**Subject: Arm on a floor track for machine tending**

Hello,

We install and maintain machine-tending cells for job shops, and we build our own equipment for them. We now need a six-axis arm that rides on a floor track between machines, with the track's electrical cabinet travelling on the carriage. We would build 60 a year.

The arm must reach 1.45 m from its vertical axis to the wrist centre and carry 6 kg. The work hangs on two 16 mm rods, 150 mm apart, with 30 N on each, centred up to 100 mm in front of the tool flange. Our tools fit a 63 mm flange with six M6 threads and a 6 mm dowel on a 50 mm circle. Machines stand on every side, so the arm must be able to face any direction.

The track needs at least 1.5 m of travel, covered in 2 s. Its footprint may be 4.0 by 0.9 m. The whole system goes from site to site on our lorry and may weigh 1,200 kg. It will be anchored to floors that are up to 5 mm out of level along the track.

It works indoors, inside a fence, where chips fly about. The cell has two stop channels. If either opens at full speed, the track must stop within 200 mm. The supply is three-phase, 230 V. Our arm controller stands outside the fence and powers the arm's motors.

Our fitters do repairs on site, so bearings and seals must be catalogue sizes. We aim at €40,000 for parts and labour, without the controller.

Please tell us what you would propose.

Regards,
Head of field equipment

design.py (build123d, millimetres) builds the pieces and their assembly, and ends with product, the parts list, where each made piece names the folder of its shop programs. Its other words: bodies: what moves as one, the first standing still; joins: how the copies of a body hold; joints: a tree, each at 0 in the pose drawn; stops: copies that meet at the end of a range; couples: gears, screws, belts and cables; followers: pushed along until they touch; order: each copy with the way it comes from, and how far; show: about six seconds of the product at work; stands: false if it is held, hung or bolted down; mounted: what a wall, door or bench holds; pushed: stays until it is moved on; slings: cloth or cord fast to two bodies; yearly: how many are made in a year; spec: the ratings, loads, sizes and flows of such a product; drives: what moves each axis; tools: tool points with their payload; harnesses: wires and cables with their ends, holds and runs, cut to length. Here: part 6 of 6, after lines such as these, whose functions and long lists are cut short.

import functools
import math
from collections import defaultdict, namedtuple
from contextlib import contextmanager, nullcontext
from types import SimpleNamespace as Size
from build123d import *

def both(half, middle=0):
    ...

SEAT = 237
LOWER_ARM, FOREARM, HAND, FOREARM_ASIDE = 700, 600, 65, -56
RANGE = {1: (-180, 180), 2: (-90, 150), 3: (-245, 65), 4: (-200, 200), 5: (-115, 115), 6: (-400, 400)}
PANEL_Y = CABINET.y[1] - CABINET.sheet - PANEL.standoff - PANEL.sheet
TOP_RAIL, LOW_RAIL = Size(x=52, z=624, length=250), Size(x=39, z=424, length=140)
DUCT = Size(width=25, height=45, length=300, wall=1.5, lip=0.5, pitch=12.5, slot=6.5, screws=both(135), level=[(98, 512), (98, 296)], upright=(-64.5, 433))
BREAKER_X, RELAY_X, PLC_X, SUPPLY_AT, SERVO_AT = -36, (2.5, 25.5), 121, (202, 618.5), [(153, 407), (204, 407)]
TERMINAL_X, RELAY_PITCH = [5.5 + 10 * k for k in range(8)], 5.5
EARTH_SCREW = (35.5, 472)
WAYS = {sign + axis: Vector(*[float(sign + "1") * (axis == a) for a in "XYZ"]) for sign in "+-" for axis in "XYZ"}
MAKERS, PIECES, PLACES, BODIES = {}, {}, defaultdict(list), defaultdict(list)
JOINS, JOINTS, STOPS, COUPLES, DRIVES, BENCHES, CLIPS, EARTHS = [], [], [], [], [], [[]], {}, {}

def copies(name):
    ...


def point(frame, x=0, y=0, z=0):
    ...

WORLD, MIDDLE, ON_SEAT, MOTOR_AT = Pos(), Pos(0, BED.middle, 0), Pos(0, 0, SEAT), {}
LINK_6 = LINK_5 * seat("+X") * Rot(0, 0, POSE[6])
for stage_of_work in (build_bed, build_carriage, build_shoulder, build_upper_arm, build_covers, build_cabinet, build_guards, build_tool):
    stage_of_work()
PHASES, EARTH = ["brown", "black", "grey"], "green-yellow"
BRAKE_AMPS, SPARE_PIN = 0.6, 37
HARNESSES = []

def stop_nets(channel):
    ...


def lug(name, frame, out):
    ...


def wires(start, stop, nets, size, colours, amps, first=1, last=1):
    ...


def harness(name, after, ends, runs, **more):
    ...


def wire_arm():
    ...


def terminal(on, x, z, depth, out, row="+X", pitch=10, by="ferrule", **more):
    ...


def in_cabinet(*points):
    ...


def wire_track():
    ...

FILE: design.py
def wire_cabinet():
    after, duct, deck, units, (strip, upper) = CLIPS["post"]["by"], DUCT.level[0][1], LOW_RAIL.z + 21, SERVO_AT[0][1] + 80, both(44.5, TOP_RAIL.z)
    (supply_x, _), (amplifier_x, _), psu = *SERVO_AT, (SUPPLY_AT[0] - 12, SUPPLY_AT[1] - 55)
    ends = {
        "feed": terminal("Terminal block-2", TERMINAL_X[1], deck, 22, "+Z"), "earth": terminal("Earth terminal-1", TERMINAL_X[3], deck, 22, "+Z"),
        "bond": terminal("Earth terminal-1", TERMINAL_X[3], deck - 9, 45, "+Z"), "panel": lug("panel", WORLD, "-X"),
        "line": terminal("Breaker-1", BREAKER_X, TOP_RAIL.z + 38.5, 25, "+Z", pitch=18), "load": terminal("Breaker-1", BREAKER_X, TOP_RAIL.z - 38.5, 25, "-Z", pitch=18),
        "rectifier": terminal("Servo supply-1", supply_x - 12, units, 18, "+Z", "+Y", 5), "ac": terminal("Power supply-1", *psu, 26, "-Z", "+Y", 8),
        "bus": terminal("Servo supply-1", supply_x + 12, units - 160, 68, "-Z", "+Y", 7), "inverter": terminal("Servo amplifier-1", amplifier_x - 12, units - 160, 68, "-Z", "+Y", 7),
        "dc": terminal("Power supply-1", *psu, 55, "-Z", "+Y", 8), "plc": terminal("PLC terminal strip-1", PLC_X + 38, strip, 52, "-Z", pitch=7.6),
        "sensors": terminal("Terminal block-5", TERMINAL_X[5] + 5, deck - 9, 45, "+Z"), "inputs": terminal("PLC terminal strip-1", PLC_X - 30.4, strip, 52, "-Z", pitch=7.6),
        "status": terminal("Servo amplifier-1", amplifier_x - 12, units, 15, "+Z", "+Y", 3.5), "watch": terminal("PLC terminal strip-2", PLC_X + 22.8, upper, 52, "+Z", pitch=7.6),
        "outputs": terminal("PLC terminal strip-1", PLC_X, strip, 52, "-Z", pitch=7.6), "steps": terminal("Servo amplifier-1", amplifier_x - 12, units, 35, "+Z", "+Y", 3.5),
        "torque": terminal("Servo amplifier-1", amplifier_x + 12, units, 30, "+Z", "+Y", 3.5),
        "plus": terminal("Power supply-1", *psu, 72, "-Z", "+Y"), "release": terminal("Servo amplifier-1", amplifier_x + 12, units, 40, "+Z", "+Y"),
        "minus": terminal("Power supply-1", *psu, 80, "-Z", "+Y"), "return": terminal("Servo amplifier-1", amplifier_x - 12, units, 80, "+Z", "+Y"),
        "foot": terminal("Earth terminal-1", TERMINAL_X[3], LOW_RAIL.z - 12, 45, "-Z"), "carriage": lug("carriage", WORLD, "+Y"),
    }
    for k, x in enumerate(RELAY_X, 1):
        ends[f"stop{k}"] = terminal(f"Terminal block-{2 + 2 * k}", TERMINAL_X[2 + 2 * k] + 5, deck, 22, "+Z")
        ends[f"rest{k}"] = terminal(f"Relay-{k}", x + RELAY_PITCH, TOP_RAIL.z + 27, 28, "+Z", pitch=RELAY_PITCH)
        ends[f"check{k}"] = terminal("PLC terminal strip-2", PLC_X - 7.6 * (2 * k + 1), upper, 52, "+Z", pitch=7.6)
        ends[f"coil{k}"] = terminal(f"Relay-{k}", x, TOP_RAIL.z - 37, 13, "-Z", pitch=12)
        ends[f"contact{k}"], ends[f"brake{k}"] = (terminal(f"Relay-{k}", middle, TOP_RAIL.z - 27, 28, "-Z", pitch=RELAY_PITCH) for middle in both(RELAY_PITCH, x))

    def dressed(start, length, stop, *points, **more):
        return {"via": [start, length, *in_cabinet(*points), stop], "dressed": True, **more}

    def ducted(start, length, stop, depth, rise, **more):
        ways = [[(ends[name]["at"][0], z, depth) for z in (duct - 26 * ends[name]["out"][2], duct + rise)][abs(ends[name]["at"][2] - duct) < 40:] for name in (start, stop)]
        return dressed(start, length, stop, *ways[0], *ways[1][::-1], **more, **({"in": "Top duct-1"} if length > 250 else {}))

    def bridged(start, length, stop, drop):
        return dressed(start, length, stop, *[(x, z - drop, PANEL_Y - y) for x, y, z in (ends[start]["at"], ends[stop]["at"])])

    def lay(name, runs, *leads):
        harness(name, after, {key: ends[key] for run in runs for key in (run["via"][0], run["via"][-1])}, runs, wires=[wire for some in leads for wire in some])

    mains, thin, blue, riser = "1.5 mm2", "0.5 mm2", ["blue"] * 6, DUCT.upright[0] - 5
    lay("Breaker feed", [dressed("feed", 364, "line", (TERMINAL_X[1], 485, 14), (TERMINAL_X[1], duct - 5, 14), (riser, duct - 5, 14), (riser, 688, 20), (BREAKER_X, 688, 25), cover="sleeve")],
        wires("feed", "line", ["L1", "L2", "L3"], mains, PHASES, 8))
    lay("Mains", [ducted("load", 262, "rectifier", 12, 5), ducted("earth", 182, "rectifier", 21, 0), ducted("rectifier", 110, "ac", 21, 4)],
        wires("load", "rectifier", ["T1", "T2", "T3"], mains, PHASES, 8), wires("earth", "rectifier", ["PE"], mains, [EARTH], 0, last=4),
        wires("rectifier", "ac", ["T2", "T3", "PE"], mains, [*PHASES[1:], EARTH], 0.4, first=2))
    lay("Panel earth", [dressed("bond", 104, "panel", (TERMINAL_X[3], 465, 45), (5, EARTH_SCREW[1], 40), (5, EARTH_SCREW[1], 3))], wires("bond", "panel", ["PE"], mains, [EARTH], 0))
    lay("Carriage earth", [dressed("foot", 196, "carriage", (TERMINAL_X[3], 375, 45), (TERMINAL_X[3], 335, 58), (TERMINAL_X[3], SEAT + 6, 58))], wires("foot", "carriage", ["PE"], "2.5 mm2", [EARTH], 0))
    lay("DC link", [bridged("bus", 50, "inverter", 20)], wires("bus", "inverter", ["DC+", "DC-", "PE"], mains, ["black", "black", EARTH], 7))
    lay("24 V", [ducted("dc", 136, "plc", 38, 5)], wires("dc", "plc", ["PLC_24V", "PLC_0V"], thin, blue, 1))
    lay("Switch inputs", [ducted("sensors", 163, "inputs", 38, 0)], wires("sensors", "inputs", ["SENSOR_24V", "SWITCH1", "SWITCH2", "SWITCH3"], thin, blue, 0.03))
    lay("Steps", [ducted("outputs", 153, "steps", 38, -5)], wires("outputs", "steps", ["PULSE", "DIRECTION", "ENABLE", "PLC_0V"], thin, blue, 0.02))
    gap, over = SUPPLY_AT[0] - 25.5, upper + 24
    lay("Drive status", [dressed("status", 297, "watch", (amplifier_x - 12, duct, 12), (gap, duct, 12), (gap, over, 12), (gap, over, 52), (PLC_X + 22.8, over, 52), cover="twisted")],
        wires("status", "watch", ["SENSOR_24V", "READY", "ALARM", "IN_POSITION", "COUNT_A", "COUNT_B"], thin, blue, 0.02))
    for k, feed, lane, back, rise in ((1, 177, (24, 3), 153, 28), (2, 173, (20, -4), 100, 20)):
        lay(f"Stop channel {k}", [ducted(f"stop{k}", feed, f"coil{k}", *lane)], wires(f"stop{k}", f"coil{k}", stop_nets(k), thin, blue, 0.05))
        bridge = [(x, upper + rise, PANEL_Y - y) for x, y, _ in (ends[f"rest{k}"]["at"], ends[f"check{k}"]["at"])]
        lay(f"Stop check {k}", [dressed(f"rest{k}", back, f"check{k}", *bridge)], wires(f"rest{k}", f"check{k}", ["SENSOR_24V", f"STOPPED{k}"], thin, blue, 0.01))
    lay("Safe torque off", [ducted("torque", 309, "contact1", 30, 7), ducted("torque", 287, "contact2", 33, 4)],
        *[wires("torque", f"contact{k}", ["STO_24V", f"STO{k}"], thin, blue, 0.05, 2 * k - 1) for k in (1, 2)])
    lay("Brake feed", [ducted("plus", 348, "brake1", 27, -7), bridged("brake1", 45, "brake2", 18), ducted("brake2", 283, "release", 39, -2)],
        *[wires(start, stop, [net], thin, blue, BRAKE_AMPS, pin) for start, stop, net, pin in (("plus", "brake1", "PLC_24V", 1), ("brake1", "brake2", "BRAKE_LINK", 2), ("brake2", "release", "BRAKE_24V", 2))])
    lay("Brake return", [dressed("minus", 62, "return")], wires("minus", "return", ["PLC_0V"], thin, blue, BRAKE_AMPS))


for stage_of_work in (wire_arm, wire_track, wire_cabinet):
    stage_of_work()

if __name__ == "__main__":
    assembly = Compound(children=[
        *copies("Left floor plate"),  # Left floor plate
        *copies("Right floor plate"),  # Right floor plate
        *copies("Left foot pad"),  # Left foot pad
        *copies("Right foot pad"),  # Right foot pad
        *copies("Rail beam"),  # Rail beam
        *copies("Rack beam"),  # Rack beam
        *copies("Cross tie"),  # Cross tie
        *copies("End tube"),  # End tube
        *copies("Rail seat"),  # Rail seat
        *copies("Rack seat"),  # Rack seat
        *copies("Stop block"),  # Stop block
        *copies("Set screw M16x30"),  # Set screw M16x30
        *copies("Washer screw M12x50"),  # Washer screw M12x50
        *copies("Guide rail"),  # Guide rail
        *copies("Screw M8x25"),  # Screw M8x25
        *copies("Guide block"),  # Guide block
        *copies("Rack"),  # Rack
        *copies("Screw M8x35"),  # Screw M8x35
        *copies("Stop pad"),  # Stop pad
        *copies("Bottom guard"),  # Bottom guard
        *copies("Clinch nut"),  # Clinch nut
        *copies("Screw M5x8"),  # Screw M5x8
        *copies("Edge strip"),  # Edge strip
        *copies("Switch bracket"),  # Switch bracket
        *copies("Screw M5x10"),  # Screw M5x10
        *copies("Proximity switch"),  # Proximity switch
        *copies("Switch nut"),  # Switch nut
        *copies("Serrated washer M5"),  # Serrated washer M5
        *copies("Carriage plate"),  # Carriage plate
        *copies("Switch flag"),  # Switch flag
        *copies("Bellows plate"),  # Bellows plate
        *copies("Screw M5x12"),  # Screw M5x12
        *copies("Shock absorber"),  # Shock absorber
        *copies("Screw M8x30"),  # Screw M8x30
        *copies("Grease nipple"),  # Grease nipple
        *copies("Felt pinion"),  # Felt pinion
        *copies("Felt pinion axle"),  # Felt pinion axle
        *copies("Track reducer case"),  # Track reducer case
        *copies("Track reducer output"),  # Track reducer output
        *copies("Track reducer input"),  # Track reducer input
        *copies("Drive plate"),  # Drive plate
        *copies("Screw M8x16"),  # Screw M8x16
        *copies("Key 8x7x32"),  # Key 8x7x32
        *copies("Track pinion"),  # Track pinion
        *copies("End washer"),  # End washer
        *copies("Screw M8x20"),  # Screw M8x20
        *copies("Washer screw M10x35"),  # Washer screw M10x35
        *copies("Track motor stator"),  # Track motor stator
        *copies("Track motor rotor"),  # Track motor rotor
        *copies("Dowel"),  # Dowel
        *copies("Diamond pin 6x16"),  # Diamond pin 6x16
        *copies("Turning frame"),  # Turning frame
        *copies("Lip seal 70x85x8"),  # Lip seal 70x85x8
        *copies("Bearing 6004 inner ring"),  # Bearing 6004 inner ring
        *copies("Bearing 6004 outer ring"),  # Bearing 6004 outer ring
        *copies("Bearing 6002 inner ring"),  # Bearing 6002 inner ring
        *copies("Bearing 6002 outer ring"),  # Bearing 6002 outer ring
        *copies("Gear pan"),  # Gear pan
        *copies("Bearing 6205 inner ring"),  # Bearing 6205 inner ring
        *copies("Bearing 6205 outer ring"),  # Bearing 6205 outer ring
        *copies("Lip seal 130x160x12"),  # Lip seal 130x160x12
        *copies("Main setting ring"),  # Main setting ring
        *copies("Main roller bearing inner ring"),  # Main roller bearing inner ring
        *copies("Main roller bearing outer ring"),  # Main roller bearing outer ring
        *copies("Main output hub"),  # Main output hub
        *copies("Spring pin 8x20"),  # Spring pin 8x20
        *copies("Main output wheel"),  # Main output wheel
        *copies("Screw M8x55"),  # Screw M8x55
        *copies("Main cable sleeve"),  # Main cable sleeve
        *copies("Main slow pinion"),  # Main slow pinion
        *copies("Key 8x7x14"),  # Key 8x7x14
        *copies("Main slow wheel"),  # Main slow wheel
        *copies("Main fast pinion"),  # Main fast pinion
        *copies("Key 6x6x10"),  # Key 6x6x10
        *copies("Main fast wheel"),  # Main fast wheel
        *copies("Painted screw M6x18"),  # Painted screw M6x18
        *copies("Oil plug"),  # Oil plug
        *copies("Main motor stator"),  # Main motor stator
        *copies("Main motor rotor"),  # Main motor rotor
        *copies("Main motor brake"),  # Main motor brake
        *copies("Main motor resolver"),  # Main motor resolver
        *copies("Lip seal 19x30x7"),  # Lip seal 19x30x7
        *copies("Main motor pinion"),  # Main motor pinion
        *copies("Set screw M4x4"),  # Set screw M4x4
        *copies("O-ring 96x2"),  # O-ring 96x2
        *copies("Shoulder cover"),  # Shoulder cover
        *copies("Stop dog"),  # Stop dog
        *copies("Dog pin"),  # Dog pin
        *copies("Base"),  # Base
        *copies("Stop pin"),  # Stop pin
        *copies("Tie mount"),  # Tie mount
        *copies("Screw M6x12"),  # Screw M6x12
        *copies("Screw M10x40"),  # Screw M10x40
        *copies("Screw M16x40"),  # Screw M16x40
        *copies("Lower arm"),  # Lower arm
        *copies("Spring pin 4x26"),  # Spring pin 4x26
        *copies("Damper"),  # Damper
        *copies("Elbow damper"),  # Elbow damper
        *copies("Shoulder screw"),  # Shoulder screw
        *copies("Screw M10x30"),  # Screw M10x30
        *copies("Buffer"),  # Buffer
        *copies("Elbow housing"),  # Elbow housing
        *copies("Lip seal 50x62x7"),  # Lip seal 50x62x7
        *copies("Bearing 6001 inner ring"),  # Bearing 6001 inner ring
        *copies("Bearing 6001 outer ring"),  # Bearing 6001 outer ring
        *copies("Bearing 638 inner ring"),  # Bearing 638 inner ring
        *copies("Bearing 638 outer ring"),  # Bearing 638 outer ring
        *copies("Elbow cover"),  # Elbow cover
        *copies("Bearing 5902 inner ring"),  # Bearing 5902 inner ring
        *copies("Bearing 5902 outer ring"),  # Bearing 5902 outer ring
        *copies("Bearing 698 inner ring"),  # Bearing 698 inner ring
        *copies("Bearing 698 outer ring"),  # Bearing 698 outer ring
        *copies("Lip seal 110x130x12"),  # Lip seal 110x130x12
        *copies("Elbow setting ring"),  # Elbow setting ring
        *copies("Elbow roller bearing inner ring"),  # Elbow roller bearing inner ring
        *copies("Elbow roller bearing outer ring"),  # Elbow roller bearing outer ring
        *copies("Screw M5x25"),  # Screw M5x25
        *copies("Elbow output hub"),  # Elbow output hub
        *copies("Elbow output wheel"),  # Elbow output wheel
        *copies("Screw M5x45"),  # Screw M5x45
        *copies("Elbow cable sleeve"),  # Elbow cable sleeve
        *copies("Elbow slow pinion"),  # Elbow slow pinion
        *copies("Elbow slow wheel"),  # Elbow slow wheel
        *copies("Elbow fast pinion"),  # Elbow fast pinion
        *copies("Key 3x3x6"),  # Key 3x3x6
        *copies("Elbow fast wheel"),  # Elbow fast wheel
        *copies("Elbow motor stator"),  # Elbow motor stator
        *copies("Elbow motor rotor"),  # Elbow motor rotor
        *copies("Elbow motor brake"),  # Elbow motor brake
        *copies("Elbow motor resolver"),  # Elbow motor resolver
        *copies("Lip seal 14x24x7"),  # Lip seal 14x24x7
        *copies("Elbow motor pinion"),  # Elbow motor pinion
        *copies("O-ring 72x2"),  # O-ring 72x2
        *copies("Screw M5x16"),  # Screw M5x16
        *copies("Set screw M10x8"),  # Set screw M10x8
        *copies("Wrist fork"),  # Wrist fork
        *copies("Tilt body"),  # Tilt body
        *copies("Mitre gear"),  # Mitre gear
        *copies("Bearing 6805 inner ring"),  # Bearing 6805 inner ring
        *copies("Bearing 6805 outer ring"),  # Bearing 6805 outer ring
        *copies("Tool flange"),  # Tool flange
        *copies("Bearing nut"),  # Bearing nut
        *copies("Lip seal 28x35x4"),  # Lip seal 28x35x4
        *copies("Bearing 71805 inner ring"),  # Bearing 71805 inner ring
        *copies("Bearing 71805 outer ring"),  # Bearing 71805 outer ring
        *copies("Flange spacer"),  # Flange spacer
        *copies("Key 4x4x10"),  # Key 4x4x10
        *copies("Flange washer"),  # Flange washer
        *copies("Set screw M6x6"),  # Set screw M6x6
        *copies("Tilt wheel"),  # Tilt wheel
        *copies("Bearing 6807 inner ring"),  # Bearing 6807 inner ring
        *copies("Bearing 6807 outer ring"),  # Bearing 6807 outer ring
        *copies("Spacer ring 35x3"),  # Spacer ring 35x3
        *copies("Bearing 686 inner ring"),  # Bearing 686 inner ring
        *copies("Bearing 686 outer ring"),  # Bearing 686 outer ring
        *copies("Turn wheel"),  # Turn wheel
        *copies("Bearing 6902 inner ring"),  # Bearing 6902 inner ring
        *copies("Bearing 6902 outer ring"),  # Bearing 6902 outer ring
        *copies("Centre shaft"),  # Centre shaft
        *copies("Turn bevel pinion"),  # Turn bevel pinion
        *copies("Bearing 684 inner ring"),  # Bearing 684 inner ring
        *copies("Bearing 684 outer ring"),  # Bearing 684 outer ring
        *copies("Tilt bevel wheel"),  # Tilt bevel wheel
        *copies("Turn bevel wheel"),  # Turn bevel wheel
        *copies("Cross pinion"),  # Cross pinion
        *copies("Bearing 6800 inner ring"),  # Bearing 6800 inner ring
        *copies("Bearing 6800 outer ring"),  # Bearing 6800 outer ring
        *copies("Spacer ring 10x4"),  # Spacer ring 10x4
        *copies("Idler pin"),  # Idler pin
        *copies("Idler"),  # Idler
        *copies("Bearing 6000 inner ring"),  # Bearing 6000 inner ring
        *copies("Bearing 6000 outer ring"),  # Bearing 6000 outer ring
        *copies("Pinion carrier"),  # Pinion carrier
        *copies("Lip seal 15x24x7"),  # Lip seal 15x24x7
        *copies("Bearing 6804 inner ring"),  # Bearing 6804 inner ring
        *copies("Bearing 6804 outer ring"),  # Bearing 6804 outer ring
        *copies("Tilt bevel pinion"),  # Tilt bevel pinion
        *copies("Shaft bush"),  # Shaft bush
        *copies("Lip seal 8x12x3"),  # Lip seal 8x12x3
        *copies("Hollow shaft"),  # Hollow shaft
        *copies("Cheek cover"),  # Cheek cover
        *copies("Painted screw M3x8"),  # Painted screw M3x8
        *copies("O-ring 86x2"),  # O-ring 86x2
        *copies("Forearm nose"),  # Forearm nose
        *copies("Bearing 6812 inner ring"),  # Bearing 6812 inner ring
        *copies("Bearing 6812 outer ring"),  # Bearing 6812 outer ring
        *copies("Spacer ring 60x2"),  # Spacer ring 60x2
        *copies("Forearm tube"),  # Forearm tube
        *copies("Roll output wheel"),  # Roll output wheel
        *copies("Roll slow pinion"),  # Roll slow pinion
        *copies("Roll slow wheel"),  # Roll slow wheel
        *copies("Screw M6x25"),  # Screw M6x25
        *copies("Front plate"),  # Front plate
        *copies("Lip seal 15x21x3"),  # Lip seal 15x21x3
        *copies("Dowel 8x40"),  # Dowel 8x40
        *copies("Diamond pin 8x40"),  # Diamond pin 8x40
        *copies("Bearing 6802 inner ring"),  # Bearing 6802 inner ring
        *copies("Bearing 6802 outer ring"),  # Bearing 6802 outer ring
        *copies("Tilt pulley"),  # Tilt pulley
        *copies("Turn pulley"),  # Turn pulley
        *copies("Spacer M5x28"),  # Spacer M5x28
        *copies("Motor plate"),  # Motor plate
        *copies("Wrist motor stator"),  # Wrist motor stator
        *copies("Wrist motor rotor"),  # Wrist motor rotor
        *copies("Wrist motor brake"),  # Wrist motor brake
        *copies("Wrist motor resolver"),  # Wrist motor resolver
        *copies("Roll motor pinion"),  # Roll motor pinion
        *copies("Washer screw M4x14"),  # Washer screw M4x14
        *copies("Motor pulley"),  # Motor pulley
        *copies("Belt 325"),  # Belt 325
        *copies("Belt 375"),  # Belt 375
        *copies("Painted screw M8x20"),  # Painted screw M8x20
        *copies("Serrated washer M6"),  # Serrated washer M6
        *copies("Spacer M6x45"),  # Spacer M6x45
        *copies("Cable clip 20"),  # Cable clip 20
        *copies("Cable clip 15"),  # Cable clip 15
        *copies("Spacer M6x100"),  # Spacer M6x100
        *copies("Connector plate"),  # Connector plate
        *copies("Power socket"),  # Power socket
        *copies("Screw M4x8"),  # Screw M4x8
        *copies("Signal socket"),  # Signal socket
        *copies("Screw M3x8"),  # Screw M3x8
        *copies("Brake release button"),  # Brake release button
        *copies("Button nut"),  # Button nut
        *copies("Serrated washer M4"),  # Serrated washer M4
        *copies("Screw M4x6"),  # Screw M4x6
        *copies("Spacer M3x10"),  # Spacer M3x10
        *copies("Measurement board"),  # Measurement board
        *copies("Backup battery"),  # Backup battery
        *copies("Screw M3x6"),  # Screw M3x6
        *copies("Cable hood"),  # Cable hood
        *copies("Hood sleeve"),  # Hood sleeve
        *copies("Rubber washer"),  # Rubber washer
        *copies("Hood washer"),  # Hood washer
        *copies("Screw M6x120"),  # Screw M6x120
        *copies("Shoulder cap"),  # Shoulder cap
        *copies("Painted screw M4x10"),  # Painted screw M4x10
        *copies("Elbow cap"),  # Elbow cap
        *copies("Clamp cover"),  # Clamp cover
        *copies("Motor cover"),  # Motor cover
        *copies("Painted screw M5x16"),  # Painted screw M5x16
        *copies("Cabinet shell"),  # Cabinet shell
        *copies("Cabinet floor"),  # Cabinet floor
        *copies("Cabinet roof"),  # Cabinet roof
        *copies("Grommet"),  # Grommet
        *copies("Spacer M4x15"),  # Spacer M4x15
        *copies("Screw M4x10"),  # Screw M4x10
        *copies("Screw M8x12"),  # Screw M8x12
        *copies("Mounting panel"),  # Mounting panel
        *copies("Top-hat rail 250"),  # Top-hat rail 250
        *copies("Top-hat rail 140"),  # Top-hat rail 140
        *copies("Top duct"),  # Top duct
        *copies("Bottom duct"),  # Bottom duct
        *copies("Upright duct"),  # Upright duct
        *copies("Breaker"),  # Breaker
        *copies("Breaker handle"),  # Breaker handle
        *copies("Relay"),  # Relay
        *copies("PLC"),  # PLC
        *copies("PLC terminal strip"),  # PLC terminal strip
        *copies("Terminal block"),  # Terminal block
        *copies("Earth terminal"),  # Earth terminal
        *copies("Power supply"),  # Power supply
        *copies("Servo supply"),  # Servo supply
        *copies("Servo supply connectors"),  # Servo supply connectors
        *copies("Servo amplifier"),  # Servo amplifier
        *copies("Servo amplifier connectors"),  # Servo amplifier connectors
        *copies("Energy chain"),  # Energy chain
        *copies("Energy chain end"),  # Energy chain end
        *copies("Chain bracket"),  # Chain bracket
        *copies("Lubricator"),  # Lubricator
        *copies("Cable clip 30"),  # Cable clip 30
        *copies("Duct lid"),  # Duct lid
        *copies("Cabinet door"),  # Cabinet door
        *copies("Door seal"),  # Door seal
        *copies("Guard spacer"),  # Guard spacer
        *copies("Side guard"),  # Side guard
        *copies("Chain cover"),  # Chain cover
        *copies("Far end guard"),  # Far end guard
        *copies("Cover end"),  # Cover end
        *copies("Bellows"),  # Bellows
        *copies("Near end guard"),  # Near end guard
        *copies("Tool plate"),  # Tool plate
        *copies("Support rod"),  # Support rod
        *copies("Collar"),  # Collar
        *copies("Set screw M4x5"),  # Set screw M4x5
        *copies("End ring"),  # End ring
        *copies("Washer M8"),  # Washer M8
        *copies("Nut M8"),  # Nut M8
    ])

product = {
    "name": "Six-axis arm on a floor track",
    "yearly": 60,
    "pieces": PIECES,
    "bodies": dict(BODIES),
    "joins": JOINS,
    "joints": JOINTS,
    "stops": STOPS,
    "followers": [{"joint": "stop dog", "between": ["Stop dog-1", "Stop pin-1"], "pushed": True}],
    "couples": COUPLES,
    "slings": [[f"Bellows-{k}", "bed", "carriage"] for k in (1, 2)],
    "drives": DRIVES,
    "tools": [{"on": "Tool flange-1", "at": point(LINK_6, z=HAND), "payload_kg": 6}],
    "harnesses": HARNESSES,
    "order": BENCHES[0],
    "show": [
        {"move": {"track": 150, "axis 1": -60, "axis 4": 50, "axis 5": -7, "axis 6": 40}, "seconds": 1.4},
        {"move": {"axis 2": 50, "axis 3": 5, "axis 5": -62}, "seconds": 1.2},
        {"move": {"axis 2": 62, "axis 3": -25, "axis 5": -44}, "seconds": 0.7},
        {"move": {"axis 2": -10, "axis 3": 10, "axis 5": -7}, "seconds": 1},
        {"move": {"track": -150, "axis 1": -235, "axis 6": 220}, "seconds": 1.6},
        {"move": {"axis 2": 40, "axis 3": 5, "axis 5": -52}, "seconds": 0.9},
        {"move": {"track": 0, **{f"axis {k}": 0 for k in RANGE}}, "seconds": 1.4},
    ],
    "stands": False,
    "mounted": [name for name in BODIES["bed"] if "floor plate" in name],  # by four M16 anchors each
    "spec": {"volts": 230, "loads": [{"on": f"Support rod-{k}", "newtons": 30, "way": [0, 0, -1]} for k in (1, 2)],
             "grams": 950000},  # the arm's 250 kg, and an estimate of 700 kg for track, carriage and cabinet
}
